**Kick-off: benchtop CO2 incubator for cell culture**

Small research and clinical laboratories need an incubator for one or two users. Ours is to hold cultures at 37 °C, 5 % CO2 and at least 90 % humidity. Shelf temperature is to stay within ±0.5 °C, in rooms of 18 to 28 °C and up to 80 % humidity.

**Capacity.** At least 40 L. Twelve SBS plates (127.76 x 85.48 mm) in a single layer. Each shelf carries 7 kg. At least 1.2 L of water for humidity.

**Use.**
- Users look at their cultures often, and that must not let the atmosphere out.
- After a 30 s opening, temperature and CO2 recover within 15 min.
- Anything that closes the chamber opens to at least 110°, with at most 50 N. When open, it takes a 50 N push down on its free edge.
- It ships hinged on the left; service can change it to the right.

**Cleaning.** Loose parts in the chamber come out without tools and stand 121 °C steam. The rest is wiped with 70 % ethanol.

**Space.** 600 wide, 700 deep and 650 mm high, with all projections but not cables. At most 55 kg, for two people to lift.

**Connections.** 230 V through an IEC C13 cord, at most 250 W. CO2 at 0.3 to 1 bar through 6 mm polyurethane tube. A passage at least 25 mm clear for users' probe leads.

**Safety.** IEC 61010-1 and 61010-2-010. A failed controller must not overheat the cultures.

**Business.** 3,000 a year, in the middle of the market. Cost matters, but not ahead of reliability. We have the usual equipment maker's shop: sheet metal, welding, machining, coating, electrical assembly and test. Our suppliers cover plastics, rubber, castings, glass, presswork, turned parts, electronics and surface treatment.

**Design reasoning**

**What the brief comes down to**

Three things work against each other: a wet chamber at 37 °C, a small cabinet, and frequent looking. The governing cases are:
- heat loss at 18 °C
- recovery after an opening
- 7 kg on a tray
- 50 N on the edge of the open door

**Fitting the chamber into the bench space**

1. **Chamber 370 x 363 x 385 mm.** With its rounded corners that is 51.4 L. The pressed side walls take about 1.5 L, which leaves about 50 L.

2. **Machinery behind and below.** A 79 mm deep room behind the partition holds motor, valve, sensors and control board. On top of the cabinet it would make 585 + 79 = 664 mm, over the 650 allowed. Mains inlet and power supply lie under a steel deck, behind a screwed hatch. The rear room and the door carry 24 V or less.

3. **Dry walls, not a water jacket.** A 20 mm jacket on five walls (0.69 m²) holds about 14 kg of water, which takes a 46 kg cabinet past 55 kg. Instead there is foam: 42 mm at the sides, top and bottom, 27 mm behind, 34 mm in the door. At 0.035 W/mK and 19 K the loss is (0.55/0.042 + 0.14/0.027 + 0.22/0.034) x 0.035 x 19 = about 16 W, before heat bridges.

**Looking in without losing the atmosphere**

4. **Two doors.** A single door with a window would still have to open for every close look. Here an insulated outer door covers a 5 mm tempered glass door. The pane squeezes a silicone lip from 6.4 to 5 mm, about a fifth. A 2 mm flange welded round the chamber backs its thin edge.

5. **Latch and magnets.** A quarter-turn acetal knob runs a ramped tongue under a keeper. The outer door is held by magnet strips in its gasket, so it needs no catch.

6. **Hinges.** Taking the door as 8 kg, the top hinge sees (80 x 245 + 50 x 495)/372 = 119 N sideways. Across its two 4.8 mm screw holes the 2 mm leaf is stressed to 119 x 26/(46.4 x 2²/6) = 100 MPa, well under the yield of 304 stainless. Buffers stop the door at 140°, before the cable conduit is pinched. Clinch nuts on both sides allow the change of hand.

**Warm, wet and even, but without dew**

7. **Seven foil heaters, 165 W on five outputs.** They warm all walls and the door, so that the glass stays clear. Refilling the air with vapour takes about 2.2 g x 2.4 kJ/g = 5.3 kJ, under 3 minutes from the 32 W floor heater at best.

8. **Air path.** The fan draws air through the eye of a rear duct, sends it down the back wall and forward over the water pan. It then rises through perforated trays. The motor stays outside the wet space, and its shaft passes a lip seal.

9. **One cold spot.** An aluminium rod in the duct collects surplus vapour and drips into the pan. Its cold block is held at 27 °C, above the dew point of a 28 °C, 80 % room (about 24 °C), so it does not sweat into the rear room.

10. **Gas.** 50 L x 5 % = 2.5 L of CO2. A 2 L/min valve gives that in about 75 s at 1 bar, and more slowly at 0.3 bar. It closes without power. An infrared probe controls it, and a filtered breather lets displaced gas out.

11. **Heat limits.** A second thermistor element is there for a separate limit circuit, still to be designed, that cuts off the heaters. Bimetal cut-outs on roof, floor and door heaters open at 65 °C.

**Shelves and water that lift out**

12. **Ledges pressed into the side walls.** A separate rack would add loose parts and crevices to clean. The ledges slope 20°, so they release from the press tool.

13. **Two trays, 353 x 308 mm, 1 mm stainless.** Each takes 4 x 2 = 8 plates, so one is not enough. If the front and rear 12 mm rims alone carry 70 N at the middle of a 350 mm span, each sees 70 x 350/4/2 = 3,063 N mm. On 24 mm³ that is 128 MPa.

14. **Pan.** It is 56 mm high, and 1.5 L stands about 36 mm deep. The duct's outlet centres it.

15. **Tool-free strip-down.** The duct lifts 7.5 mm off four posts, the fan cover unhooks, and a knurled nut frees the polypropylene impeller.

**How the main families are made at 3,000 a year**

- *Cabinet and door sheets:* laser cut, folded and powder coated DC01 steel, 1 mm, with a 2 mm base. Nested panels have 0.25 mm a side for paint. Exposed cut edges on the outer panels are broken 0.3 mm.
- *Rear cover and trays:* turret punched, because of their many like holes.
- *Chamber sides, back, pan and door liner:* pressed from 0.8 mm stainless 304, with rounded edges. Holes are pierced after forming.
- *Hinge leaves and wall brackets:* progressive dies.
- *Pod, grips, latch, impeller, seal carrier:* injection moulded, with even walls and draft.
- *Mouth gasket and stoppers:* moulded silicone. *Door gasket:* extruded TPE, mitred and welded.
- *Posts:* turned from bar.
- *Chamber roof and floor, duct, fan cover, mouth flange and clamp plates:* laser cut from stainless 304, then bent or drilled where needed.
- *Glass:* cut and drilled, then tempered. *Foam:* sawn from plank at the sides, top and bottom, moulded behind and in the door.
- *Bought:* motor, shaft seal, valve, filters, sensors, cooler, heaters, cut-outs, power supply, mains inlet, displays, keys, feet and fasteners.

**Order of assembly**

1. Weld the chamber with its posts, port, nozzles and flange. Add grommets, heaters, cut-outs, pillars and back foam.
2. Weld and coat the cabinet. Fit feet, kick panel and foam.
3. Slide in the chamber from the front and screw its pillars to the partition. Close with front frame and top, then fit mouth gasket, gas inlet and mains inlet.
4. From the rear fit motor with seal, valve, cooler, sensors and control board. Fit the supply and earth leads through the hatch opening.
5. Fit rod, impeller, gas line, duct, fan cover, pan and trays.
6. Hang the glass door, then the finished outer door.
7. Close rear cover and hatch. Fit the port cover round the port tube, then press in the outer stopper. For service the port cover comes off before the rear cover. Test earth, insulation and control.

**Check against the brief**

- 37 °C, ±0.5 °C, 5 % CO2, 90 % humidity: to be tested, in rooms of 18 to 28 °C and up to 80 % humidity.
- At least 40 L: met, about 50 L.
- Twelve plates: met. Sixteen low ones fit; taller ones would touch the ledges above when four stand abreast, and go 2 x 3 on each tray, twelve in all.
- 7 kg a shelf: to be tested for sag and at the ledges; the tray's rims are calculated at 128 MPa.
- 1.2 L of water: met, 1.5 L with about 19 mm of freeboard.
- Looking in without loss: the glass door stays shut for it, but this isn't shown until leakage past its lip is tested.
- Recovery in 15 min: to be tested, at 0.3 bar as well.
- Opening 110°: met. The outer door opens 140°, and the glass 144° once the outer door is fully open.
- Opening force 50 N: estimated peak 25 N, to be tested.
- 50 N on the open edge: to be tested on both doors; only the outer hinge leaf is calculated, at 100 MPa.
- Change of hand: holes and nuts are there. A hinge moved to the right stands upside down, with its thrust washer on top, so wear is to be tested.
- Cleaning: tool-free removal met; repeated steam cycles, and ethanol on the ABS and polycarbonate of the panel, to be tested.
- Space: met, 515 x 605 x 585 mm over buffers, grips, pod and wall brackets, feet screwed home.
- 55 kg: 46 kg allowed for, to be weighed.
- 250 W: met by calculation. 176 W at 24 V is 207 W at 85 % supply efficiency.
- Mains and gas connections: met, by a C14 inlet for the C13 cord and a push-in union for 6 mm tube; gas flow at 0.3 bar is to be tested.
- Probe passage: met, 30 mm bore. The port tube is 125 mm long and stands 6 mm out of the port cover, so the outer stopper, 38 mm across, comes out by hand, and the tube keeps leads and fingers out of the rear room. A 47 mm tube would end 71 mm short of the cover and leave a lead only 4.5 mm slots. The stoppers have no hole for a lead, so sealing round one is to be tested, and so is dew in the tube while the inner stopper is out.
- Both safety standards: to be tested.
- Failed controller: not met yet. Holding 65 °C in an 18 °C room takes about 16 x 47/19 = 40 W before heat bridges, and the heaters give 165 W, so the cut-outs alone don't save the cultures. Before release the limit circuit must be designed, with its own relay in the heaters' supply, and tried with a failed controller. Its trip temperature is to be worked out, and how far the heat stored in the walls carries the cultures past it.
- Cost: not costed.

**Trade-offs I accept**

- A tray dips about 1° when drawn 100 mm; further out the hand must carry it. With 7 kg on it, it could fall on someone, so before release each tray must get a stop that holds it until the user frees it by hand. That is not met yet. The catch is to be worked out: the tray's rear rises 3 mm as it dips, which is all the room the ledges above leave, so a catch that frees by lifting would let go just then. The model still lacks these stops and the limit circuit with its relay.
- The pan has no lid and is guided only over its last 35 mm, so a full one must be moved slowly. The mains parts lie below, so before release it must be worked out and tested whether a spill can reach them.
- The glass has no spring. If the latch is left unturned, the outer door still shuts: its liner leaves the knob 26.7 - 24 = 2.7 mm of room, and the slack lip lifts the pane only 6.4 - 5 = 1.4 mm. The pane then does not seal, so the user must turn the knob home first. If the tongue is turned in front of its keeper, the outer door strikes the knob just short of home; whether its soft gasket still reaches the frame is to be tested.

design.py (build123d, millimetres) builds the pieces and their assembly, and ends with product, the parts list, where each made piece names the folder of its shop programs. Its other words: bodies: what moves as one, the first standing still; joins: how the copies of a body hold; joints: a tree, each at 0 in the pose drawn; after: joints that move first; holds_by: the pair that keeps a setting, or hand, or load; stops: copies that meet at the end of a range; cables: drawn only; order: each copy with the way it comes from, and how far; show: about six seconds of the product at work; comes_out: pulls right out; carries: the load of its use; yearly: how many are made in a year; spec: the ratings, loads, sizes and flows of such a product. Part 1 of 3:

FILE: design.py
"""Benchtop CO2 incubator, 50 L. The cabinet's front face lies at y = 0."""
from functools import cache
from math import cos, radians, sin, tan

from build123d import *


# Cabinet
SHEET, PLATE, SKIN, BASE = 1, 1.5, 0.8, 2  # panels, brackets, chamber, base
HALF, DEPTH, BOTTOM, TOP = 240, 481, 25, 585
INSIDE, BACK = HALF - SHEET, DEPTH - SHEET
FIT = 0.25  # a side, round a painted panel that slides into another
EDGE_BREAK = 0.3  # on the cut edges of the outer panels
NESTED, LAP = 2 * (INSIDE - FIT), 2 * SHEET + FIT
SEAM, FRAME_RETURN, REAR_RETURN = 105, 30, 46
DECK, PARTITION = 107, 400
FOOT_X, FOOT_Y = 223.5, (19, 445)
HATCH_Y, HATCH_LENGTH, HATCH_HEIGHT = 225, 312, 79
CLEAR, CLINCH, PILOT, PLUG, CONDUIT, WELD_NUT = 4.8, 5.4, 3.2, 6.2, 20, 12.5  # holes; the last takes the collar of DIN 929 M10
VENT_D, VENT_PITCH, VENT_ROWS = 4.5, 11, 4
VENTS = [(0, 59, 33), (-112, 365, 16)]  # x, z, columns
PORT_COVER_X, PORT_COVER_Z = -140, 483
KEYHOLE_X, KEYHOLE_Z, KEYHOLE_DROP = 203, 51, 9
BRACKET_X, BRACKET_Z, BRACKET_PITCH, BRACKET_OUT = 224, 516, 66, 30

# Chamber
WALL, CHAMBER_DEPTH, FLOOR, CHAMBER_HEIGHT, CORNER = 185, 363, 151, 385, 32
MID = FLOOR + CHAMBER_HEIGHT / 2
BACK_DISH, ROOF_LEG = 16, 38
WRAP = CHAMBER_DEPTH - BACK_DISH
PANEL_DEPTH, LEDGE_DEPTH, LEDGE_SLOPE, LEDGE_PITCH = 5, 11, 20, 44
LEDGES = [247 + k * LEDGE_PITCH for k in range(5)]
PORT, PORT_D = (-WALL + 49, FLOOR + 336), 30
FAN, CO2_PROBE, THERMISTOR, DEW_ROD = (0, 478), (55, 405), (-55, 405), (-55, 330)
NOZZLES = GAS_NOZZLE, SAMPLE_NOZZLE, BREATHER = (15, 345), (-25, 270), (-85, 250)
LEAD_HOLE = (130, 400)
POSTS = [(x, z) for z in (500, 318) for x in (-92, 92)]
THIN_GROMMET, WIDE_GROMMET = 12, 26  # holes
FOAM, FOAM_FRONT, HEATER = 42, FRAME_RETURN + 2, 1.2
FLANGE_SIZE, FLANGE, FLANGE_Y = (403, 435), 2, 6.5

# Interior
DUCT_FACE, DUCT_WIDTH, DUCT_Z, DUCT_LIFT = 327, 216, (165, 520), 7.5
FAN_COVER_WIDTH, FAN_COVER_DEPTH, FAN_COVER_Z = 84, 18, (440, 518)
HOOKS, HOOK_HEIGHT, HOOK_DROP = (462, 494), 14, 5
TRAY_WIDTH, TRAY_DEPTH, TRAY_RIM = 353, 308, 12
TRAY_HOLE, TRAY_PITCH, TRAY_GRID = 8, 26, (12, 11)
TRAY_Z = [LEDGES[k] + 2 * SHEET * (1 / cos(radians(LEDGE_SLOPE)) - 1) for k in (0, 3)]
PAN_WIDTH, PAN_LENGTH, PAN_HEIGHT, PAN_RIM, PAN_SLOPE = 172, 320, 56, 8, 8

# Glass door
GLASS_HALF, GLASS_HEIGHT, GLASS, GLASS_BACK = 200, 415, 5, -5
PAD, PAD_SET, KNUCKLE_GAP = 1.2, 1, 0.15  # a pad free and squeezed; play round a hinge pin
SLEEVE = 8  # it keeps the screw off the glass, and sets the squeeze of the pads
GLASS_FRONT = GLASS_BACK - GLASS
GLASS_PIN, GLASS_LEAF_HEIGHT, GLASS_HINGE_Z, GLASS_SCREW_PITCH = 4, 60, (MID - 125, MID + 125), 36
GLASS_AXIS = (-205, GLASS_FRONT - PAD_SET + GLASS_PIN / 2 + KNUCKLE_GAP)
GLASS_SCREW_X, GLASS_LEAF_X = -170, 213
LATCH_X, LATCH_Z, KNOB_D, KNOB_HEIGHT, TONGUE, TONGUE_REACH = 140, 360, 64, 14, 3, 71
JOURNAL, HUB, PEG, PEG_AT, DISC = 8, 16, 6, 22, 3
KEEPER_X, KEEPER_PITCH = 205, 64

# Outer door
DOOR_FRONT, DOOR_BACK, DOOR_BOTTOM, DOOR_HEIGHT = -69, -20, 57, 525
DOOR_MID = DOOR_BOTTOM + DOOR_HEIGHT / 2
GRIP_IN, GRIP_STEP, GRIP_OUT, GRIP_HEIGHT, GRIP_SCREW_Y = 191, 213, 250, 8, -57
DOOR_PIN, DOOR_LEAF, DOOR_LEAF_HEIGHT, DOOR_HINGE_Z, DOOR_SCREW_PITCH = 5, 2, 56, (135, 507), 40
DOOR_AXIS = (-HALF - DOOR_LEAF - DOOR_PIN / 2 - KNUCKLE_GAP, DOOR_BACK / 2)
HINGE_REACH = 26
GASKET_Z, GASKET_LENGTH, GASKET_WIDTH, LINER = MID, 476, 18, 438
RECESS_Z, RECESS_DEPTH, RIM_LIFT, LOWER_HEATER_Z = 406, 7.5, 1.2, 211
DOOR_HOLE_Z, SWITCH_Z, SAMPLE_PORT = 335, 80, (163, 44)

# Control pod
POD_WIDTH, POD_Z, POD_FACE, POD_CROWN, POD_WALL = 220, (280, 537), -94, 150, 2.5
WINDOW_WIDTH, WINDOW_Z = 157, (326, 459)
FOIL_WIDTH, FOIL_HEIGHT, FOIL_Z, FOIL_Y, FOIL, DOME = 155, 96, 401, -87, 0.3, 0.8
DISPLAYS = [(-33.5, 25), (33.5, 25)]  # on the foil, about its middle
ARROW_KEYS = [(-33, -10.5), (-33, -31.5), (-51, -21), (-15, -21)]
SQUARE_KEYS = [(x, y) for y in (-10.5, -30) for x in (11.5, 30, 54.5)]
LAMP = (-70.5, -4)
BOARD, PANEL_BOARD_Y, KEY_HEIGHT, KEY_TRAVEL, PANEL_PLUG = 1.6, -77.5, 10, 0.25, (-52, -41)
PANEL_HOLES = [(-71, -41), (71, -41), (-71, 40), (71, 40), (-2, -39), (-2, -2)]

# Control board in the rear room, and all that is live under the deck behind the hatch
CONTROL_SIZE, CONTROL_AT, STANDOFF = (164, 96), (111, 285), 8
CONTROL_HOLES = [(x, y) for x in (-77, 0, 77) for y in (-43, 18)]
TERMINALS = {name: (14 * (k - 5), 40) for k, name in enumerate(
    ["sides", "back", "roof", "floor", "door", None, "cut-out", "supply", "valve", "fan", "cooler"]) if name}
SOCKETS = {"panel": (-50, -41), "door switch": (-25, -41), "CO2 sensor": (25, -41), "thermistor": (50, -41)}
SUPPLY_AT, SUPPLY_SIZE, SUPPLY_PITCH, EARTHS = (200, HATCH_Y), (55, 194, 26), 150, [(190, 98), (215, 98)]
INLET_Y, INLET_Z, GAS_Y = 290, 66, 435
CLIP_X, MAINS_CLIP, CLIP_EYE = -185, (0, 114), 8


def facing(way, *points):
    """Places on a face, their z pointing out of it."""
    return [Plane(point, x_dir=(0, 1, 0) if way[0] else (1, 0, 0), z_dir=way).location for point in points]


def on_side(side, *points, x=HALF):
    return facing((side, 0, 0), *[(side * x, y, z) for y, z in points])


def on_front(y, *points):
    return facing((0, -1, 0), *[(x, y, z) for x, z in points])


def on_back(y, *points):
    return facing((0, 1, 0), *[(x, y, z) for x, z in points])


def rearward(x, y, z):
    """Faces the rear, with its y upward."""
    return Plane((x, y, z), x_dir=(-1, 0, 0), z_dir=(0, 1, 0))


def pairs(middles, pitch):
    return [middle + side * pitch / 2 for middle in middles for side in (-1, 1)]


def behind(places, grip):
    """Places for the nuts on the far side of a grip."""
    return [place * Pos(0, 0, -grip) * Rot(180, 0, 0) for place in places]


def raised(places, height):
    return [place * Pos(0, 0, height) for place in places]


# Where screws and plugs sit; each piece takes its holes from these
SIDES = (-1, 1)
FRAME_SCREWS = [p for s in SIDES for p in on_side(s, (16, 321), (16, 568))]
TOP_SCREWS = [p for s in SIDES for p in on_side(s, (246, 568))]
CABINET_HINGE = {s: on_side(s, *[(DOOR_AXIS[1] + HINGE_REACH, z) for z in pairs(DOOR_HINGE_Z, DOOR_SCREW_PITCH)]) for s in SIDES}
DOOR_HINGE = {s: on_side(s, *[(DOOR_AXIS[1] - HINGE_REACH, z) for z in pairs(DOOR_HINGE_Z, DOOR_SCREW_PITCH)]) for s in SIDES}
CABINET_CONDUIT = {s: on_side(s, (51, 53)) for s in SIDES}
DOOR_CONDUIT = {s: on_side(s, (-36.5, 86)) for s in SIDES}
HATCH_SCREWS = on_side(1, *[(y, 64) for y in pairs([HATCH_Y], 294)])
KICK_SCREWS = facing((0, 0, 1), *[(s * 203, 19, BOTTOM + BASE + SHEET) for s in SIDES])
FEET = facing((0, 0, 1), *[(s * FOOT_X, y, BOTTOM) for y in FOOT_Y for s in SIDES])
FRONT_PLUGS = on_front(0, *[(s * x, z) for s in SIDES for x, z in ((215, MID - 183), (215, MID + 183), (222, 66))])
GLASS_LEAF_SCREWS = {s: on_front(0, *[(s * GLASS_LEAF_X, z) for z in pairs(GLASS_HINGE_Z, GLASS_SCREW_PITCH)]) for s in SIDES}
KEEPER_SCREWS = {s: on_front(0, *[(s * KEEPER_X, z) for z in pairs([LATCH_Z], KEEPER_PITCH)]) for s in SIDES}
GLASS_SCREWS = on_front(GLASS_FRONT - PAD_SET - PLATE, *[(GLASS_SCREW_X, z) for z in pairs(GLASS_HINGE_Z, GLASS_SCREW_PITCH)])
SWITCH_SCREWS = on_front(0, *[(x, SWITCH_Z) for x in pairs([0], 41)])
KEYHOLE_SCREWS = on_back(DEPTH, *[(s * KEYHOLE_X, KEYHOLE_Z) for s in SIDES])
BRACKET_SCREWS = on_back(DEPTH, *[(s * BRACKET_X, z) for s in SIDES for z in pairs([BRACKET_Z], BRACKET_PITCH)])
PORT_COVER_SCREWS = on_back(DEPTH, *[(PORT_COVER_X, z) for z in pairs([PORT_COVER_Z], 154)])
GRIP_SCREWS = [p for s in SIDES for p in on_side(s, *[(GRIP_SCREW_Y, DOOR_MID + k * 168) for k in (-1, 0, 1)])]
STRIKER_SCREWS = facing((0, 0, -1), *[(s * 31, -40, DOOR_BOTTOM) for s in SIDES])
CABLE_COVER_SCREWS = on_back(DOOR_BACK, *[(s * 150, 68) for s in SIDES])
LINER_SCREWS = on_back(DOOR_BACK, *[(s * x, GASKET_Z + u * z) for s in SIDES for u in SIDES for x, z in ((204, 90), (90, 204))])
POD_SCREWS = on_back(DOOR_FRONT + SHEET, *[(s * 90, z) for s in SIDES for z in (300, 478)])
MOUNT = PARTITION + SHEET  # the face that carries the bought units
UNITS = {"motor": (FAN, 56), "CO2 sensor": (CO2_PROBE, 38), "thermistor": (THERMISTOR, 24), "cooler": (DEW_ROD, 54),
         "valve": (GAS_NOZZLE, 34)}  # middle, screw pitch
UNIT_SCREWS = on_back(MOUNT, *[(x, z) for (middle, z), pitch in UNITS.values() for x in pairs([middle], pitch)])
CONTROL_PLACE = rearward(CONTROL_AT[0], PARTITION + STANDOFF, CONTROL_AT[1]).location
CONTROL_SCREWS = [CONTROL_PLACE * Pos(x, y, BOARD) for x, y in CONTROL_HOLES]
INLET_SCREWS = on_side(-1, *[(y, INLET_Z) for y in pairs([INLET_Y], 66)])
SUPPLY_SCREWS = facing((0, 0, -1), *[(SUPPLY_AT[0], y, BOTTOM) for y in pairs([SUPPLY_AT[1]], SUPPLY_PITCH)])
EARTH_STUDS = [Pos(*at, BOTTOM) for at in EARTHS]
FOIL_PLANE = Plane.XZ.offset(-FOIL_Y).shift_origin((0, FOIL_Y, FOIL_Z))
PANEL_PLACE = FOIL_PLANE.offset(FOIL_Y - PANEL_BOARD_Y - BOARD).location
KEY_PLACES = [PANEL_PLACE * Pos(*at, BOARD) for at in ARROW_KEYS + SQUARE_KEYS]

CUT, UP, DOWN = Mode.SUBTRACT, (Align.CENTER, Align.CENTER, Align.MIN), (Align.CENTER, Align.CENTER, Align.MAX)


# Features that many pieces share

def holes(places, d, reach=4):
    with Locations(*places):
        Cylinder(d / 2, 2 * reach, mode=CUT)


def block(xs, ys, zs, mode=Mode.ADD):
    with Locations((sum(xs) / 2, sum(ys) / 2, sum(zs) / 2)):
        Box(*[abs(b - a) for a, b in (xs, ys, zs)], mode=mode)


def round_bar(d, start, end, at=(0, 0), mode=Mode.ADD):
    with Locations((*at, (start + end) / 2)):
        Cylinder(d / 2, abs(end - start), mode=mode)


def pad(plane, width, height, corner, depth, draft=0, mode=Mode.ADD):
    """A rounded rectangle on a plane, extruded."""
    with BuildSketch(plane, mode=Mode.PRIVATE) as outline:
        RectangleRounded(width, height, corner)
    extrude(outline.sketch, depth, taper=draft, mode=mode)


def turned(*profile):
    """A profile of (radius, z), revolved about z."""
    with BuildSketch(Plane.XZ, mode=Mode.PRIVATE) as section:
        Polygon(*profile, align=None)
    revolve(section.sketch, Axis.Z)


def strip(plane, t, length, *path):
    """Sheet whose middle follows a path, bent at an inside radius of one thickness."""
    with BuildSketch(plane, mode=Mode.PRIVATE) as section:
        with BuildLine():
            FilletPolyline(*path, radius=1.5 * t)
        trace(line_width=t)
    extrude(section.sketch, length, dir=plane.z_dir)


def panel(plane, width, height, t, **flanges):
    """A sheet by its outside sizes. right, high, left, low: that edge's flange, as its depth (negative: bent
    the other way), or as depth and how far it is cut back at its lower and its upper end."""
    with Locations(plane):
        Box(width, height, t, align=UP)
    edges, root = ["right", "high", "left", "low"], 2.5 * t
    for k, name in enumerate(edges):
        if name not in flanges:
            continue
        reach, half = (width / 2, height / 2) if k % 2 == 0 else (height / 2, width / 2)
        depth, *trims = flanges[name] if isinstance(flanges[name], tuple) else (flanges[name], 0, 0)
        first, last = [max(trim, root * (edges[(k + turn) % 4] in flanges)) for trim, turn in zip(trims[::1 if k in (0, 3) else -1], (-1, 1))]
        edge = plane.location * Rot(0, 0, 90 * k) * Pos(reach, 0, 0)
        with Locations(edge * Pos(-root / 2, (first - last) / 2, 0)):
            Box(root, 2 * half - first - last + 2 * root, t, align=UP, mode=CUT)
        strip(Plane(edge * Pos(0, half - last, 0) * Rot(90, 0, 0)), t, 2 * half - first - last,
              (-root, t / 2), (-t / 2, t / 2), (-t / 2, depth if depth > 0 else depth + t))


def break_edges(sheet, t, size):
    """Chamfers the outline and the openings of a sheet, on both sides; the holes for screws and clinch nuts stay square."""
    across = lambda edge: abs(edge.length - t) < 0.01
    rims = sheet.faces().filter_by(lambda face: any(map(across, face.edges())))
    if size:
        chamfer([edge for edge in rims.edges() if not (across(edge) or edge.is_closed)], size)


def level(part, z):
    return part.edges().filter_by(Plane.XY).filter_by_position(Axis.Z, z - 0.01, z + 0.01)


def foot_of(part, z):
    """The edges at which a boss stands on the flat at z."""
    return part.faces().filter_by(Plane.XY).filter_by_position(Axis.Z, z - 0.01, z + 0.01)[0].inner_wires()[0].edges()


def emboss(part, z, size, depth, draft, crest, root, skin, y=0):
    """A drawn boss that rises from z, as the punch has it, or one skin further out."""
    grow = skin * tan(radians(45 - draft / 2))
    pad(Plane((0, y, z + skin)), size[0] + 2 * grow, size[1] + 2 * grow, size[2] + grow, depth, draft)
    fillet(level(part, z + skin + depth), crest + skin)
    fillet(foot_of(part, z + skin), root - skin)


def pressed(form):
    """The sheet between a punch and its die."""
    with BuildPart() as sheet:
        add(form(SKIN))
        add(form(0), mode=CUT)
    return sheet.part


# Cabinet

def side_panel(side):
    panel(Plane((side * HALF, BACK / 2, (BOTTOM + TOP) / 2), x_dir=(0, -side, 0), z_dir=(-side, 0, 0)),
          BACK, TOP - BOTTOM, SHEET, **{"left" if side > 0 else "right": (REAR_RETURN, 2, 2)})
    holes(FRAME_SCREWS + TOP_SCREWS, CLEAR)
    holes(CABINET_HINGE[side], PLUG)
    holes(CABINET_CONDUIT[side], CONDUIT)
    holes(KEYHOLE_SCREWS + BRACKET_SCREWS, CLINCH)


def make_right_side(edge=EDGE_BREAK):
    with BuildPart() as side:
        side_panel(1)
        pad(Plane.YZ.offset(INSIDE).shift_origin((INSIDE, HATCH_Y, INLET_Z)), HATCH_LENGTH - 36, 48, 5, SHEET, mode=CUT)
        holes(HATCH_SCREWS, CLINCH)
        break_edges(side, SHEET, edge)
    return side.part


def make_left_side(edge=EDGE_BREAK):
    with BuildPart() as side:
        side_panel(-1)
        pad(Plane.YZ.offset(-HALF).shift_origin((-HALF, INLET_Y, INLET_Z)), 50.5, 28.5, 1, SHEET, mode=CUT)  # mains inlet
        holes(INLET_SCREWS, CLINCH)
        holes(on_side(-1, (GAS_Y, INLET_Z)), 14.3)
        break_edges(side, SHEET, edge)
    return side.part


def make_top(edge=EDGE_BREAK):
    with BuildPart() as top:
        sides = (28, 0, FRAME_RETURN + 3)
        panel(Plane((0, BACK / 2, TOP), x_dir=(1, 0, 0), z_dir=(0, 0, -1)), NESTED, BACK, SHEET,
              left=sides, right=sides, low=(14, REAR_RETURN + 1, REAR_RETURN + 1))
        holes(TOP_SCREWS, CLINCH)
        break_edges(top, SHEET, edge)
    return top.part


def make_base(edge=EDGE_BREAK):
    with BuildPart() as base:
        sides = (15, 5, 5)
        panel(Plane((0, BACK / 2, BOTTOM)), 2 * INSIDE, BACK, BASE, left=sides, right=sides, high=(12, REAR_RETURN + 1, REAR_RETURN + 1))
        holes(FEET, WELD_NUT)
        holes(SUPPLY_SCREWS, CLEAR)
        holes(EARTH_STUDS, 4)
        holes(KICK_SCREWS, PILOT)
        break_edges(base, BASE, edge)
    return base.part


def make_deck():
    with BuildPart() as deck:
        panel(Plane((0, (FRAME_RETURN + 1 + PARTITION) / 2, DECK), x_dir=(1, 0, 0), z_dir=(0, 0, -1)),
              2 * INSIDE, PARTITION - FRAME_RETURN - 1, SHEET, left=15, right=15, high=15, low=15)
    return deck.part


def make_partition():
    low, high = DECK - 15, TOP - SHEET
    with BuildPart() as partition:
        sides = (15, 0, 30)
        panel(rearward(0, PARTITION, (low + high) / 2), 2 * INSIDE, high - low, SHEET,
              left=sides, right=sides, high=(15, 6, 6))
        for side in SIDES:  # room for the top's flanges
            block((side * (INSIDE - 4), side * INSIDE), (PARTITION, MOUNT), (high - 30, high), CUT)
        holes(on_back(MOUNT, PORT), PORT_D + 4)
        holes(on_back(MOUNT, CO2_PROBE, FAN), 22)
        holes(on_back(MOUNT, THERMISTOR, DEW_ROD, *NOZZLES), 10)
        holes(on_back(MOUNT, LEAD_HOLE), WIDE_GROMMET)
        holes(on_back(MOUNT, *POSTS), CLEAR)
        holes(UNIT_SCREWS, CLINCH)
        holes(CONTROL_SCREWS, 4.2, 12)
    return partition.part


def make_front_frame():
    high = TOP - SHEET
    with BuildPart() as frame:
        panel(rearward(0, 0, (SEAM + high) / 2), NESTED, high - SEAM, SHEET,
              left=FRAME_RETURN, right=FRAME_RETURN, high=FRAME_RETURN, low=FRAME_RETURN)
        pad(Plane.XZ.shift_origin((0, 0, MID)), 2 * (WALL + 4), CHAMBER_HEIGHT + 8, CORNER + 4, -SHEET, mode=CUT)
        holes(FRAME_SCREWS + FRONT_PLUGS, CLINCH)
        for side in SIDES:  # the doors can be hung on either side
            holes(CABINET_HINGE[side] + GLASS_LEAF_SCREWS[side] + KEEPER_SCREWS[side], CLINCH)
    return frame.part


def make_kick_panel():
    low = BOTTOM + BASE
    with BuildPart() as kick:
        panel(rearward(0, 0, (low + SEAM) / 2), NESTED, SEAM - low, SHEET,
              left=(12, 14, 0), right=(12, 14, 0), high=FRAME_RETURN + 0.5, low=(28, 28, 28))  # the deck backs its top
        holes(raised(KICK_SCREWS, SEAM - low), 10)  # for the driver
        block((-12, 12), (0, SHEET), (SWITCH_Z - 7, SWITCH_Z + 7), CUT)
        holes(KICK_SCREWS + SWITCH_SCREWS, CLEAR)
        holes(FRONT_PLUGS, CLINCH)
        holes(on_front(0, SAMPLE_PORT), 10.3)
    return kick.part


def make_hatch(edge=EDGE_BREAK):
    with BuildPart() as hatch:
        pad(Plane.YZ.offset(HALF).shift_origin((HALF, HATCH_Y, BOTTOM + HATCH_HEIGHT / 2)), HATCH_LENGTH, HATCH_HEIGHT, 4, SHEET)
        holes(HATCH_SCREWS, CLEAR)
        break_edges(hatch, SHEET, edge)
    return hatch.part


def staggered(pitch, columns, rows):
    """A grid of places, and a second one between them."""
    return [*GridLocations(pitch, pitch, columns, rows).local_locations, *GridLocations(pitch, pitch, columns - 1, rows - 1).local_locations]


def keyhole(d, neck, drop):
    with Locations((0, -drop)):
        Circle(d / 2, mode=CUT)
    SlotCenterPoint((0, -drop / 2), (0, 0), neck, mode=CUT)


COVER_SIZE, COVER_MID = (2 * INSIDE - 2, TOP - BOTTOM - 2), (BOTTOM + TOP) / 2
COVER_OPENING, KEYHOLE_D = (90, 130), 10


def make_rear_cover():
    with BuildPart() as cover:
        with BuildSketch(Plane.XZ.offset(-DEPTH)):
            with Locations((0, COVER_MID)):
                Rectangle(*COVER_SIZE)
            with Locations((PORT_COVER_X, PORT_COVER_Z)):
                Rectangle(*COVER_OPENING, mode=CUT)
            with Locations((-KEYHOLE_X, KEYHOLE_Z), (KEYHOLE_X, KEYHOLE_Z)):
                keyhole(KEYHOLE_D, CLEAR, KEYHOLE_DROP)
        extrude(amount=SHEET)
        holes(BRACKET_SCREWS, CLEAR)
        holes(PORT_COVER_SCREWS, CLINCH)
        holes([on_back(DEPTH, (x, z))[0] * at for x, z, columns in VENTS for at in staggered(VENT_PITCH, columns, VENT_ROWS)], VENT_D)
        break_edges(cover, SHEET, EDGE_BREAK)
        circles = cover.faces().sort_by(Axis.Y)[-1].edges().filter_by(GeomType.CIRCLE)
        chamfer(circles.filter_by(lambda circle: abs(2 * circle.radius - VENT_D) < 0.01), EDGE_BREAK)
    return cover.part


def make_port_cover(edge=EDGE_BREAK):
    with BuildPart() as cover:
        with BuildSketch(Plane.XZ.offset(-DEPTH - SHEET).shift_origin((PORT_COVER_X, DEPTH + SHEET, PORT_COVER_Z))):
            RectangleRounded(118, 174, 3)
            with Locations((PORT[0] - PORT_COVER_X, PORT[1] - PORT_COVER_Z)):  # round the port tube, with play
                SlotOverall(PORT_D + 10, PORT_D + 6, rotation=90, mode=CUT)
            with Locations((0, 44)), GridLocations(0, 11.5, 1, 3):  # vents
                SlotOverall(42, 4.5, mode=CUT)
        extrude(amount=SHEET)
        holes(PORT_COVER_SCREWS, CLEAR)
        break_edges(cover, SHEET, edge)
    return cover.part


def make_wall_bracket():
    """A chain through it ties the cabinet to the wall."""
    foot, crown, leg, end = PLATE / 2, BRACKET_OUT - PLATE / 2, 21, BRACKET_PITCH / 2 + 10
    with BuildPart() as bracket:
        strip(Plane.YZ.offset(-10), PLATE, 20, (foot, -end), (foot, -leg), (crown, -leg), (crown, leg), (foot, leg), (foot, end))
        holes(on_back(0, *[(0, z) for z in pairs([0], BRACKET_PITCH)]), CLEAR)
    return bracket.part


FOAM_LENGTH = PARTITION - FOAM_FRONT
FOAM_SLABS = {"level": 456, "side": TOP - SHEET - DECK - 2 * FOAM}
CHANNEL = (16, 6)  # for a cut-out and its leads


def make_level_foam():  # bead foam under and over the chamber
    with BuildPart() as slab:
        Box(FOAM_SLABS["level"], FOAM_LENGTH, FOAM)
        with Locations((0, 0, FOAM / 2)):
            Box(CHANNEL[0], FOAM_LENGTH, CHANNEL[1], align=DOWN, mode=CUT)
    return slab.part


def make_side_foam():
    with BuildPart() as slab:
        Box(FOAM_SLABS["side"], FOAM_LENGTH, FOAM)
    return slab.part


BACK_FOAM = 27


def make_back_foam():
    with BuildPart() as slab:
        pad(Plane.XY, 2 * WALL, CHAMBER_HEIGHT, CORNER, BACK_FOAM, 1.5)
        for d, places in ((PORT_D + 4, [PORT, CO2_PROBE, FAN]), (20, [THERMISTOR, DEW_ROD]), (14, [*NOZZLES, *POSTS])):
            with BuildSketch():
                with Locations(*[(-x, z - MID) for x, z in places]):
                    Circle(d / 2)
            extrude(amount=BACK_FOAM, taper=-1.5, mode=CUT)
    return slab.part


# Chamber and what stands in it

SIDE_HEIGHT, ROOT_GAP = CHAMBER_HEIGHT - 2 * ROOF_LEG, 0.15  # the gap is for the weld
LEDGE_RUN, LEDGE_NOSE, LEDGE_HEIGHT, LEDGE_LAND = 18, 22, 32, 3  # 3 of play over the rim of the tray below
LEDGE_SEAT = LEDGE_DEPTH * tan(radians(LEDGE_SLOPE)) / 2
LEDGE_PLACES = {238: [(0, z - MID, PANEL_DEPTH) for z in LEDGES],  # by length
                108: [(0, LEDGES[-1] + LEDGE_PITCH - MID, PANEL_DEPTH)]}  # limits how far the top tray can tip


def ledge_land(length, low, high, mode=Mode.ADD):
    block((-length / 2 - LEDGE_LAND, length / 2 + LEDGE_LAND), (-LEDGE_HEIGHT - LEDGE_LAND, LEDGE_SEAT + LEDGE_LAND), (low, high), mode)


@cache
def ledge_form(length, skin):
    """A steep seat at y = 0, with easy slopes below it and at its ends."""
    steep, easy = (skin - SKIN) * tan(radians(45 - LEDGE_SLOPE / 2)), 0.28 * skin
    with BuildPart() as boss:
        ledge_land(length, -1, skin)
        for z, long, high, low, corner in ((0, length, LEDGE_SEAT, -LEDGE_HEIGHT, 13),
                                           (LEDGE_DEPTH, length - 2 * LEDGE_RUN, -LEDGE_SEAT, -LEDGE_NOSE, 3.5)):
            with BuildSketch(Plane((0, (high + steep + low - easy) / 2, z + skin))):
                RectangleRounded(long + 2 * easy, high + steep - low + easy, corner + easy)
        loft(ruled=True)
        fillet(level(boss, LEDGE_DEPTH + skin), 2 + skin)
        fillet(foot_of(boss, skin), 3 - skin)
    return boss.part


@cache
def side_form(skin):
    with BuildPart() as form:
        block((ROOT_GAP - WRAP / 2, WRAP / 2 - ROOT_GAP), (-SIDE_HEIGHT / 2, SIDE_HEIGHT / 2), (-5, skin))
        emboss(form, 0, (280, 291, 25), PANEL_DEPTH, 50, 3, 4, skin)
    return form.part


def make_chamber_side():
    ledges = {length: pressed(lambda skin: ledge_form(length, skin)) for length in LEDGE_PLACES}
    with BuildPart() as side:
        add(pressed(side_form))
        for length, places in LEDGE_PLACES.items():
            with Locations(*places):
                ledge_land(length, 0, SKIN, CUT)
        add([Pos(place) * ledges[length] for length, places in LEDGE_PLACES.items() for place in places])
    return side.part


def make_chamber_roof():
    """The floor is the same piece."""
    with BuildPart() as roof:
        with BuildSketch(Plane.XZ):
            with BuildLine():
                x = WALL + SKIN / 2
                FilletPolyline((-x, ROOF_LEG), (-x, -SKIN / 2), (x, -SKIN / 2), (x, ROOF_LEG), radius=CORNER + SKIN / 2)
            trace(line_width=SKIN)
        extrude(amount=WRAP / 2, both=True)
    return roof.part


def make_mouth_flange():
    """Welded round the chamber just behind the gasket, it holds the thin edge against the gasket's squeeze."""
    out = SKIN + ROOT_GAP
    with BuildPart() as flange:
        pad(Plane.XY, *FLANGE_SIZE, CORNER + 16, FLANGE)
        pad(Plane.XY, 2 * (WALL + out), CHAMBER_HEIGHT + 2 * out, CORNER + out, FLANGE, mode=CUT)
    return flange.part


@cache
def back_form(skin):
    with BuildPart() as form:
        pad(Plane.XY, 2 * (WALL + skin), CHAMBER_HEIGHT + 2 * skin, CORNER + skin, BACK_DISH + skin)
        fillet(level(form, BACK_DISH + skin), 12 + skin)
    return form.part


BACK_HOLES = [(-x, z - MID, d) for d, places in (
    (PORT_D + 2.2, [PORT]), (WIDE_GROMMET, [CO2_PROBE, FAN]), (THIN_GROMMET, [THERMISTOR, DEW_ROD]),
    (6.05, NOZZLES), (8.05, POSTS)) for x, z in places]


def make_chamber_back():
    with BuildPart() as back:
        add(pressed(back_form))
        for x, y, d in BACK_HOLES:
            holes([Pos(x, y, BACK_DISH)], d)
    return back.part


PORT_LENGTH, NOZZLE_LENGTH, NOZZLE_Y = DEPTH + SHEET + 6 - CHAMBER_DEPTH, 65, 350  # the port tube stands 6 out of its cover


def make_port_tube():
    with BuildPart() as tube:
        round_bar(PORT_D + 2, 0, PORT_LENGTH)
        round_bar(PORT_D, 0, PORT_LENGTH, mode=CUT)
        chamfer(level(tube, PORT_LENGTH), EDGE_BREAK)
    return tube.part


def make_nozzle():
    with BuildPart() as tube:
        round_bar(6, 0, NOZZLE_LENGTH)
        round_bar(4, 0, NOZZLE_LENGTH, mode=CUT)
    return tube.part


POST_D, POST_NECK, POST_HEAD, POST_GROOVE, POST_DRILL, POST_THREAD = 10, 5, 2.5, 1.5, 14, 11
POST_SPIGOT, PILLAR = 8, 25
POST_Y = DUCT_FACE + SHEET / 2 - POST_GROOVE / 2 - POST_HEAD
POST_SHOULDER, POST_LENGTH = CHAMBER_DEPTH - POST_Y, PARTITION - PILLAR - POST_Y


def make_post():  # the duct hangs in its groove, and an insulating pillar ties its far end to the partition
    r, neck, end = POST_D / 2, POST_NECK / 2, POST_HEAD + POST_GROOVE
    with BuildPart() as post:
        turned((0, 0), (r - 0.5, 0), (r, 0.5), (r, POST_HEAD), (neck, POST_HEAD), (neck, end), (r, end), (r, POST_SHOULDER),
               (POST_SPIGOT / 2, POST_SHOULDER), (POST_SPIGOT / 2, POST_LENGTH), (0, POST_LENGTH))
        round_bar(3.3, POST_LENGTH - POST_DRILL, POST_LENGTH, mode=CUT)
        round_bar(4, POST_LENGTH - POST_THREAD, POST_LENGTH, mode=CUT)  # M4
    return post.part


def make_stopper():
    r = PORT_D / 2
    with BuildPart() as stopper:
        turned((0, -14), (r - 1, -14), (r + 0.3, -9), (r + 0.3, 0), (r + 4, 0), (r + 4, 5), (r - 2.5, 5), (r - 3.5, -11), (0, -11))
    return stopper.part


def make_sample_cap():
    with BuildPart() as cap:
        round_bar(16, 0, 20)
        fillet(level(cap, 20), 2)
        round_bar(9.6, 0, 16, mode=CUT)
    return cap.part


def make_mouth_gasket():
    """A leg squeezed between chamber and frame, a bead behind the frame, and a lip that the glass presses down by a fifth."""
    with BuildPart() as gasket:
        with BuildLine():
            mouth = FilletPolyline(*[(s * WALL, u * CHAMBER_HEIGHT / 2) for s, u in ((1, -1), (1, 1), (-1, 1), (-1, -1))], radius=CORNER, close=True)
        with BuildSketch(Plane.XZ.shift_origin((WALL, 0, 0))):
            Polygon((0, -4.5), (SKIN, -6), (3.2, -6), (4.8, -2.5), (4.8, -SHEET), (4, -SHEET), (4, 0), (12, 0), (12, 1.5),
                    (3.5, 1.8), (3.5, 2.4), (12, 5.2), (12, 6.4), (9.5, 6.4), (0, 3.4), align=None)
        sweep(path=mouth.wire())
    return gasket.part


DUCT_DEPTH = CHAMBER_DEPTH - DUCT_FACE - 1


def make_duct():
    low, high = DUCT_Z
    with BuildPart() as duct:
        panel(rearward(0, DUCT_FACE, (low + high) / 2), DUCT_WIDTH, high - low, SHEET,
              left=DUCT_DEPTH, right=DUCT_DEPTH, high=DUCT_DEPTH)
        holes(on_front(DUCT_FACE, FAN), 52)
        with BuildSketch(Plane.XZ.offset(-DUCT_FACE)):
            neck, shoulder = PAN_WIDTH / 2 - PAN_RIM + 0.5, FLOOR + PAN_HEIGHT - 6  # the outlet, whose sides centre the pan
            half = [(neck - (shoulder - low) * tan(radians(PAN_SLOPE)), low), (neck, shoulder), (neck + 10, shoulder), (neck + 10, shoulder + 16)]
            Polygon(*half, *[(-x, z) for x, z in half[::-1]], align=None)
            with Locations(*POSTS):
                SlotCenterPoint((0, -DUCT_LIFT / 2), (0, -0.5), POST_NECK + 1)
                with Locations((0, -DUCT_LIFT)):
                    Circle(POST_D / 2 + 1)
            with Locations(*[(x, z + HOOK_DROP) for x in pairs([0], FAN_COVER_WIDTH - SHEET) for z in HOOKS]):
                Rectangle(2, HOOK_HEIGHT + 1, align=(Align.CENTER, Align.MIN))
        extrude(amount=-SHEET, mode=CUT)
    return duct.part


def make_fan_cover():
    low, high = FAN_COVER_Z
    face, xs = DUCT_FACE - FAN_COVER_DEPTH, (-FAN_COVER_WIDTH, FAN_COVER_WIDTH)
    with BuildPart() as cover:
        sides = FAN_COVER_DEPTH + 5
        panel(rearward(0, face, (low + high) / 2), FAN_COVER_WIDTH, high - low, SHEET,
              left=sides, right=sides, high=FAN_COVER_DEPTH - 1)
        for zs in ((low, HOOKS[0]), (HOOKS[0] + HOOK_HEIGHT, HOOKS[1]), (HOOKS[1] + HOOK_HEIGHT, high)):
            block(xs, (DUCT_FACE - 0.2, CHAMBER_DEPTH), zs, CUT)
        for z in HOOKS:
            block(xs, (DUCT_FACE - 0.2, DUCT_FACE + SHEET + 0.2), (z, z + HOOK_DROP), CUT)
        with BuildSketch(Plane.YZ):
            with Locations(*[(face + 10, z) for z in pairs([FAN[1]], 32)]):
                SlotOverall(24, 6, rotation=90)
        extrude(amount=FAN_COVER_WIDTH, both=True, mode=CUT)
    return cover.part


def make_tray():
    with BuildPart() as tray:
        panel(Plane.XY, TRAY_WIDTH, TRAY_DEPTH, SHEET, left=TRAY_RIM, right=TRAY_RIM, high=TRAY_RIM, low=(-TRAY_RIM, 0, 0))
        holes(staggered(TRAY_PITCH, *TRAY_GRID), TRAY_HOLE)
    return tray.part


@cache
def pan_form(skin):
    with BuildPart() as form:
        pad(Plane.XY.offset(-5), PAN_WIDTH, PAN_LENGTH, 30 + PAN_RIM, 5 + skin)
        emboss(form, 0, (PAN_WIDTH - 2 * PAN_RIM, PAN_LENGTH - 2 * PAN_RIM, 30), PAN_HEIGHT - SKIN, PAN_SLOPE, 12, 5, skin)
    return form.part


def make_water_pan():
    return pressed(pan_form)


IMPELLER_D, BLADE_HEIGHT, SHAFT, SHAFT_FLAT, SHAFT_THREAD = 72, 16, 6, 5, 6.5
HUB_ROUND = 7  # the flat begins so far in: the wrong way round, the impeller stands proud and its nut can't be started


def make_impeller():
    with BuildPart() as impeller:
        round_bar(IMPELLER_D, 0, 2)
        with BuildSketch(Plane.XY.offset(2)):
            Circle(5.2)
            with PolarLocations(27, 10):
                Rectangle(17, 1.5)
        extrude(amount=BLADE_HEIGHT - 2, taper=0.5)
        fillet([edge for wire in impeller.faces().sort_by(SortBy.AREA)[-2].inner_wires() for edge in wire.edges()], 0.4)
        with BuildSketch():
            Circle(SHAFT / 2 + 0.07)
            split(bisect_by=Plane.YZ.offset(SHAFT_FLAT - SHAFT / 2 + 0.07), keep=Keep.BOTTOM)
        extrude(amount=BLADE_HEIGHT, taper=-0.5, mode=CUT)
        Cone(SHAFT / 2 + 0.2, SHAFT / 2 + 0.135, HUB_ROUND, align=UP, mode=CUT)
    return impeller.part


CARRIER_FLANGE, CARRIER_REACH, SEAL_D, SEAL_WIDTH = 2.5, 45, 16, 5


def make_seal_carrier():
    """Centred on the motor's spigot, it holds the lip seal in line with the shaft; a grommet seals it to the chamber."""
    r, seat = SEAL_D / 2, SEAL_WIDTH - CARRIER_REACH
    with BuildPart() as carrier:
        pad(Plane.XY, UNITS["motor"][1] + 14, 28, 5, CARRIER_FLANGE)
        holes([Pos(x, 0) for x in pairs([0], UNITS["motor"][1])], CLEAR)
        holes([Pos()], SEAL_D)
        turned((r, 0), (r + 2.4, 0), (r + 2, -CARRIER_REACH), (r, -CARRIER_REACH), (r, seat), (5, seat), (5, seat + 2), (r - 0.5, seat + 2))
    return carrier.part


ROD_D, ROD_LEGS, ROD_BEND, ROD_Y = 6, (76, 70), 12, 342


def make_dew_rod():
    with BuildPart() as rod:
        with BuildLine():
            FilletPolyline((0, ROD_LEGS[0], 0), (0, 0, 0), (0, 0, -ROD_LEGS[1]), radius=ROD_BEND)
        with BuildSketch(Plane.XZ.offset(-ROD_LEGS[0])):
            Circle(ROD_D / 2)
        sweep()
    return rod.part


# Hinges, glass door and latch

def knuckles(pin, t, height, spans, cut_to):
    """Curls a leaf that lies along +y round the z axis, over the spans, and cuts it back between them."""
    r = pin / 2 + KNUCKLE_GAP
    for low, high in spans:
        with BuildSketch(Plane.XY.offset(low), mode=Mode.PRIVATE) as curl:
            Circle(r + t)
            Circle(r, mode=CUT)
            Rectangle(r + t, r + t, align=Align.MIN, mode=CUT)
        extrude(curl.sketch, high - low)
    ends = [-height / 2, *[z for span in spans for z in span], height / 2]
    for low, high in zip(ends[::2], ends[1::2]):
        if high > low:
            block((0, r + t), (0, cut_to), (low, high), CUT)


def outer_spans(height):
    return [(-height / 2, -height / 4), (height / 4, height / 2)]


def flat_leaf(pin, t, height, spans, reach, pitch):
    r = pin / 2 + KNUCKLE_GAP
    with BuildPart() as leaf:
        block((r, r + t), (0, reach + 9), (-height / 2, height / 2))
        chamfer(leaf.edges().filter_by(Axis.X).group_by(Axis.Y)[-1], 2)
        knuckles(pin, t, height, spans, r + t + 1)
        holes(on_side(1, *[(reach, z) for z in pairs([0], pitch)], x=r), CLEAR)
    return leaf.part


THRUST_WASHER, END_PLAY = 1, 0.4


def make_cabinet_leaf():
    return flat_leaf(DOOR_PIN, DOOR_LEAF, DOOR_LEAF_HEIGHT, outer_spans(DOOR_LEAF_HEIGHT), HINGE_REACH, DOOR_SCREW_PITCH)


def make_door_leaf():  # it hangs upside down
    quarter = DOOR_LEAF_HEIGHT / 4
    return flat_leaf(DOOR_PIN, DOOR_LEAF, DOOR_LEAF_HEIGHT, [(END_PLAY - quarter, quarter - THRUST_WASHER)], HINGE_REACH, DOOR_SCREW_PITCH)


def make_glass_leaf():
    quarter = GLASS_LEAF_HEIGHT / 4
    return flat_leaf(GLASS_PIN, PLATE, GLASS_LEAF_HEIGHT, [(0.8 - quarter, quarter - END_PLAY)], GLASS_SCREW_X - GLASS_AXIS[0], GLASS_SCREW_PITCH)


def make_frame_leaf():
    x, foot, half = GLASS_PIN / 2 + KNUCKLE_GAP + PLATE / 2, -GLASS_AXIS[1], GLASS_LEAF_HEIGHT / 2
    with BuildPart() as leaf:
        strip(Plane.XY.offset(-half), PLATE, 2 * half, (x, 0), (x, foot - PLATE / 2), (-13.5, foot - PLATE / 2))
        knuckles(GLASS_PIN, PLATE, 2 * half, outer_spans(2 * half), foot)
        block((-1, 0), (foot - PLATE, foot), (-half / 2, half / 2), CUT)
        holes(on_front(foot, *[(-GLASS_LEAF_X - GLASS_AXIS[0], z) for z in pairs([0], GLASS_SCREW_PITCH)]), 4.5, PLATE)
    return leaf.part


CLAMP_SIZE, CLAMP, PAD_HOLE = (18, 54), 6, SLEEVE - 0.2  # the pads seal on the sleeves


def clamp_outline(t, d):
    with BuildPart() as plate:
        pad(Plane.XY, *CLAMP_SIZE, 4, t)
        holes([Pos(0, y) for y in pairs([0], GLASS_SCREW_PITCH)], d, t)
    return plate.part


def make_clamp_plate():
    return clamp_outline(CLAMP, 4)  # M4


def make_glass_pad():
    return clamp_outline(PAD, PAD_HOLE)


GLASS_CORNER = 40
GLASS_HOLES = [(LATCH_X, LATCH_Z - MID, HUB + 0.5), (LATCH_X - PEG_AT, LATCH_Z - MID, PEG + 0.5),
               *[(GLASS_SCREW_X, z - MID, SLEEVE + 0.3) for z in pairs(GLASS_HINGE_Z, GLASS_SCREW_PITCH)]]


def make_glass():
    with BuildPart() as glass:
        pad(Plane.XY, 2 * GLASS_HALF, GLASS_HEIGHT, GLASS_CORNER, GLASS)
        for x, y, d in GLASS_HOLES:
            holes([Pos(x, y)], d, GLASS)
    return glass.part


DISC_D, KNOB_WALL = 72, 2.5
SPONGE_RING, SPONGE, SPONGE_SET, GLAND = (56, 64), 3, 2, (10.3, 2.3)
O_RING, LEAD_IN, LEAD_ANGLE, LEAD_ROUND = (7.5, 1.5), 1, 20, 0.3  # the lead-in is on journal and gland, to ISO 3601-2
LEAD_RISE = LEAD_IN * tan(radians(LEAD_ANGLE))
LATCH_GRIP = GLASS + SPONGE_SET + DISC


@cache
def knob_room():
    with BuildPart() as room:
        ceiling = KNOB_HEIGHT - KNOB_WALL
        Cone(KNOB_D / 2 - KNOB_WALL, KNOB_D / 2 - KNOB_WALL - ceiling * tan(radians(3)), ceiling, align=UP)
        fillet(level(room, ceiling), 1.5)
    return room.part


def make_latch_knob():
    """Its rim lies on the glass; two buttressed ribs meet the disc's peg a quarter turn apart."""
    with BuildPart() as knob:
        Cone(KNOB_D / 2, KNOB_D / 2 - KNOB_HEIGHT * tan(radians(3)), KNOB_HEIGHT, align=UP)
        fillet(level(knob, KNOB_HEIGHT), 4)
        with BuildSketch(Plane.YZ):  # the tongue, with a ramp on both edges
            Polygon((-12, 0), (12, 0), (12, 0.8), (5, TONGUE), (-5, TONGUE), (-12, 0.8), align=None)
        extrude(amount=TONGUE_REACH)
        with BuildSketch():  # a wing for the fingers
            with Locations((KNOB_D / 2 + 5, 0)):
                SlotOverall(18, 3)
        extrude(amount=KNOB_HEIGHT - 4, taper=1)
        add(knob_room(), mode=CUT)
        with BuildSketch(Plane.XY.offset(KNOB_HEIGHT - KNOB_WALL)):
            with Locations((-PEG_AT, -PEG / 2 - 0.8)):
                Rectangle(17, 1.6)
            with Locations((PEG / 2 + 0.8, PEG_AT)):
                Rectangle(1.6, 17)
            with Locations((-PEG_AT, -12.3)):
                Rectangle(1.6, 16.6)
            with Locations((12.3, PEG_AT)):
                Rectangle(16.6, 1.6)
        extrude(amount=1 + KNOB_WALL - KNOB_HEIGHT, taper=0.5)
        tip, root, r = -LATCH_GRIP, KNOB_HEIGHT - KNOB_WALL, JOURNAL / 2 - 0.1
        turned((1.7, tip), (r - LEAD_RISE, tip), (r, tip + LEAD_IN), (r + 0.2, root), (1.5, root))
        fillet([level(knob, z).sort_by(SortBy.RADIUS)[-1] for z in (tip, tip + LEAD_IN)], LEAD_ROUND)
    return knob.part


def make_latch_disc():
    """Fast in the glass, on the chamber's side: the knob's bearing and stop."""
    r, rib, bore, top = DISC_D / 2, SPONGE_RING[0] / 2, JOURNAL / 2 + 0.15, SPONGE_SET + GLASS - 0.5
    with BuildPart() as disc:
        turned((bore, -DISC), (r - 4, -DISC), (r, -1.5), (r, 0), (rib, 0), (rib - 0.2, 1.2), (rib - 1.3, 1.2), (rib - 1.5, 0),
               (HUB / 2, 0), (HUB / 2 - 0.1, top), (bore, top))
        round_bar(GLAND[0], -DISC, GLAND[1] - DISC, mode=CUT)  # for the journal's O-ring
        with Locations((0, 0, -DISC)):
            Cone(GLAND[0] / 2 + LEAD_RISE, GLAND[0] / 2, LEAD_IN, align=UP, mode=CUT)
        fillet([level(disc, z).sort_by(SortBy.RADIUS)[0] for z in (-DISC, LEAD_IN - DISC)], LEAD_ROUND)
        with BuildSketch():
            with Locations((-PEG_AT, 0)):
                Circle(PEG / 2 + 0.05)
                Circle(1.3, mode=CUT)
        extrude(amount=SPONGE_SET + GLASS + 5, taper=0.6)
    return disc.part


def make_latch_seal():
    """Squeezed by a third, it also draws the knob's rim onto the glass with some 30 N, so that the knob stays set."""
    with BuildPart() as seal:
        round_bar(SPONGE_RING[1], 0, SPONGE)
        holes([Pos()], SPONGE_RING[0])
    return seal.part


def make_keeper():
    wall, lip, half = 10.5, GLASS_FRONT - TONGUE - PLATE / 2, KEEPER_PITCH / 2 + 8
    with BuildPart() as keeper:
        strip(Plane.XY.offset(-half), PLATE, 2 * half, (-6.5, -PLATE / 2), (wall, -PLATE / 2), (wall, lip), (-2, lip))
        for side in SIDES:
            block((-10, 20), (-20, lip + 4), (side * 16, side * half), CUT)
        holes(on_front(0, *[(0, z) for z in pairs([0], KEEPER_PITCH)]), CLEAR)
    return keeper.part


# Outer door

def make_door_skin(edge=EDGE_BREAK):
    depth = DOOR_BACK - DOOR_FRONT
    with BuildPart() as skin:
        panel(rearward(0, DOOR_FRONT, DOOR_MID), 2 * HALF, DOOR_HEIGHT, SHEET,
              left=depth, right=depth, high=depth, low=depth)
        holes(GRIP_SCREWS + STRIKER_SCREWS + POD_SCREWS, CLEAR)
        holes(on_front(DOOR_FRONT, (0, DOOR_HOLE_Z)), THIN_GROMMET)
        for side in SIDES:
            holes(DOOR_HINGE[side], PLUG)
            holes(DOOR_CONDUIT[side], CONDUIT)
        break_edges(skin, SHEET, edge)
    return skin.part

def make_door_back():
    depth = DOOR_BACK - DOOR_FRONT - 4
    with BuildPart() as back:
        panel(Plane.XZ.offset(-DOOR_BACK).shift_origin((0, DOOR_BACK, DOOR_MID)), NESTED, DOOR_HEIGHT - 2 * (SHEET + FIT), SHEET,
              left=depth, right=depth, high=depth, low=depth)
        pad(Plane.XZ.offset(-DOOR_BACK).shift_origin((0, DOOR_BACK, GASKET_Z)), 392, 392, 5, SHEET, mode=CUT)
        holes(GRIP_SCREWS + LINER_SCREWS + CABLE_COVER_SCREWS + STRIKER_SCREWS, CLINCH)
        for side in SIDES:
            holes(DOOR_HINGE[side], CLINCH)
            holes(DOOR_CONDUIT[side], CONDUIT + 5)
    return back.part


@cache
def liner_form(skin):
    with BuildPart() as form:
        pad(Plane.XY.offset(-5), LINER, LINER, 3, 5 + skin)
        emboss(form, 0, (LINER - 12, LINER - 12, 10), RIM_LIFT, 60, 1.5, 2.3, skin)
        emboss(form, RIM_LIFT, (384, 254, 30), RECESS_DEPTH, 45, 5, 5, skin, RECESS_Z - GASKET_Z)  # room for the latch only when the glass is home
    return form.part


def make_door_liner():
    """Its raised rim clamps the foot of the magnetic gasket."""
    with BuildPart() as liner:
        add(pressed(liner_form))
        holes([Pos(p.position.X, p.position.Z - GASKET_Z) for p in LINER_SCREWS], CLEAR)
    return liner.part


DOOR_FOAM, DOOR_FOAM_Z = 34, 340


def door_channel():
    """For the panel's cable, from the door's foot to the hole behind the pod."""
    length = DOOR_HOLE_Z - DOOR_BOTTOM
    with BuildPart() as channel:
        pad(Plane((0, DOOR_HOLE_Z - DOOR_FOAM_Z - length / 2, 0)), 14, length, 2, 12, 5)
    return channel.part


def make_door_foam():
    with BuildPart() as slab:
        pad(Plane.XY, 456, 474, 10, DOOR_FOAM, 1.5)
        with BuildSketch():
            with Locations(*[(p.position.X, p.position.Z - DOOR_FOAM_Z) for p in POD_SCREWS]):
                Circle(8)
            with Locations((0, DOOR_HOLE_Z - DOOR_FOAM_Z)):
                Circle(11)
        extrude(amount=DOOR_FOAM, taper=-1.5, mode=CUT)
        add(door_channel(), mode=CUT)
    return slab.part


MAGNET_STRIP, MAGNET_AT = (10, 3, 440), 18.3
GASKET_OUTLINE = [(0, 0), (24.5, 0), (24.5, 1.4), (GASKET_WIDTH, 1.4), (GASKET_WIDTH, 9), (13, 12), (GASKET_WIDTH, 15), (GASKET_WIDTH, 20.3),
                  (0, 20.3), (0, 15), (5, 12), (0, 9)]
GASKET_HOLLOWS = [[(0.6, 1), (17.4, 1), (17.4, 8.75), (12, 12), (17.4, 15.25), (0.6, 15.25), (6, 12), (0.6, 8.75)],
                  [(GASKET_WIDTH / 2 + s * MAGNET_STRIP[0] / 2, MAGNET_AT + u * MAGNET_STRIP[1] / 2) for s, u in ((-1, -1), (1, -1), (1, 1), (-1, 1))]]


def make_gasket_strip():
    """A soft bellows with a foot, and a pocket for the magnet, which draws it onto the frame; four are mitred together."""
    with BuildPart() as gasket:
        with BuildSketch():
            Polygon(*GASKET_OUTLINE, align=None)
            for hollow in GASKET_HOLLOWS:
                Polygon(*hollow, align=None, mode=CUT)
        extrude(amount=GASKET_LENGTH / 2, both=True)
        for end in SIDES:
            split(bisect_by=Plane((0, 0, end * GASKET_LENGTH / 2), z_dir=(-1, 0, -end)))
    return gasket.part


GRIP_WALL, GRIP_LEG, GRIP_RIB = 2.5, 19, 1.6  # the leg is a rib, thin enough that the face doesn't sink over its fillets


def grip_band(inset):
    """The raised band of a grip, about the door's front corner; z points to the user."""
    with BuildPart() as band:
        with BuildSketch():
            with Locations(((GRIP_STEP + GRIP_OUT) / 2 - HALF, 0)):
                outline = Rectangle(GRIP_OUT - GRIP_STEP - 2 * inset, DOOR_HEIGHT - 2 * inset)
            fillet(outline.vertices().group_by(Axis.X)[-1], 9 - inset)
        extrude(amount=GRIP_HEIGHT - inset, taper=2)
        fillet(level(band, GRIP_HEIGHT - inset), 4 - inset)
    return band.part


def make_grip():
    with BuildPart() as grip:
        add(grip_band(0))
        block((GRIP_IN - HALF, GRIP_STEP - HALF + GRIP_WALL), (-DOOR_HEIGHT / 2, DOOR_HEIGHT / 2), (0, GRIP_WALL))
        add(grip_band(GRIP_WALL), mode=CUT)
        with BuildSketch(Plane.XY.offset(GRIP_HEIGHT - GRIP_WALL + 1)):
            with Locations((GRIP_RIB / 2, 0)):
                Rectangle(GRIP_RIB, DOOR_HEIGHT - 14)
        extrude(amount=GRIP_WALL - GRIP_HEIGHT - 1 - GRIP_LEG, taper=0.5)
        fillet(foot_of(grip, GRIP_HEIGHT - GRIP_WALL), GRIP_WALL / 2)
        holes(facing((1, 0, 0), *[(0, p.position.Z - DOOR_MID, DOOR_FRONT - GRIP_SCREW_Y) for p in GRIP_SCREWS[:3]]), CLEAR)
    return grip.part


def make_cable_cover():
    foot, face = DOOR_BACK + SHEET / 2, DOOR_BACK + 10
    with BuildPart() as cover:
        strip(Plane.YZ.offset(-190), SHEET, 380, (foot, 61), (foot, 78), (face, 78), (face, 102), (foot + 0.5, 102))
        holes(CABLE_COVER_SCREWS, CLEAR)
        with BuildSketch(Plane.XZ.offset(-face)):
            with Locations((-105, 90), (105, 90)):
                SlotOverall(22, 6)
        extrude(amount=SHEET, both=True, mode=CUT)
    return cover.part


STRIKER_FACE = -6


def make_striker():
    """Carries the magnet for the door switch."""
    under, upright = DOOR_BOTTOM - PLATE / 2, STRIKER_FACE - PLATE / 2
    with BuildPart() as striker:
        strip(Plane.YZ.offset(-39), PLATE, 78, (-49, under), (upright, under), (upright, SWITCH_Z + 10))
        holes(STRIKER_SCREWS, CLEAR)
    return striker.part
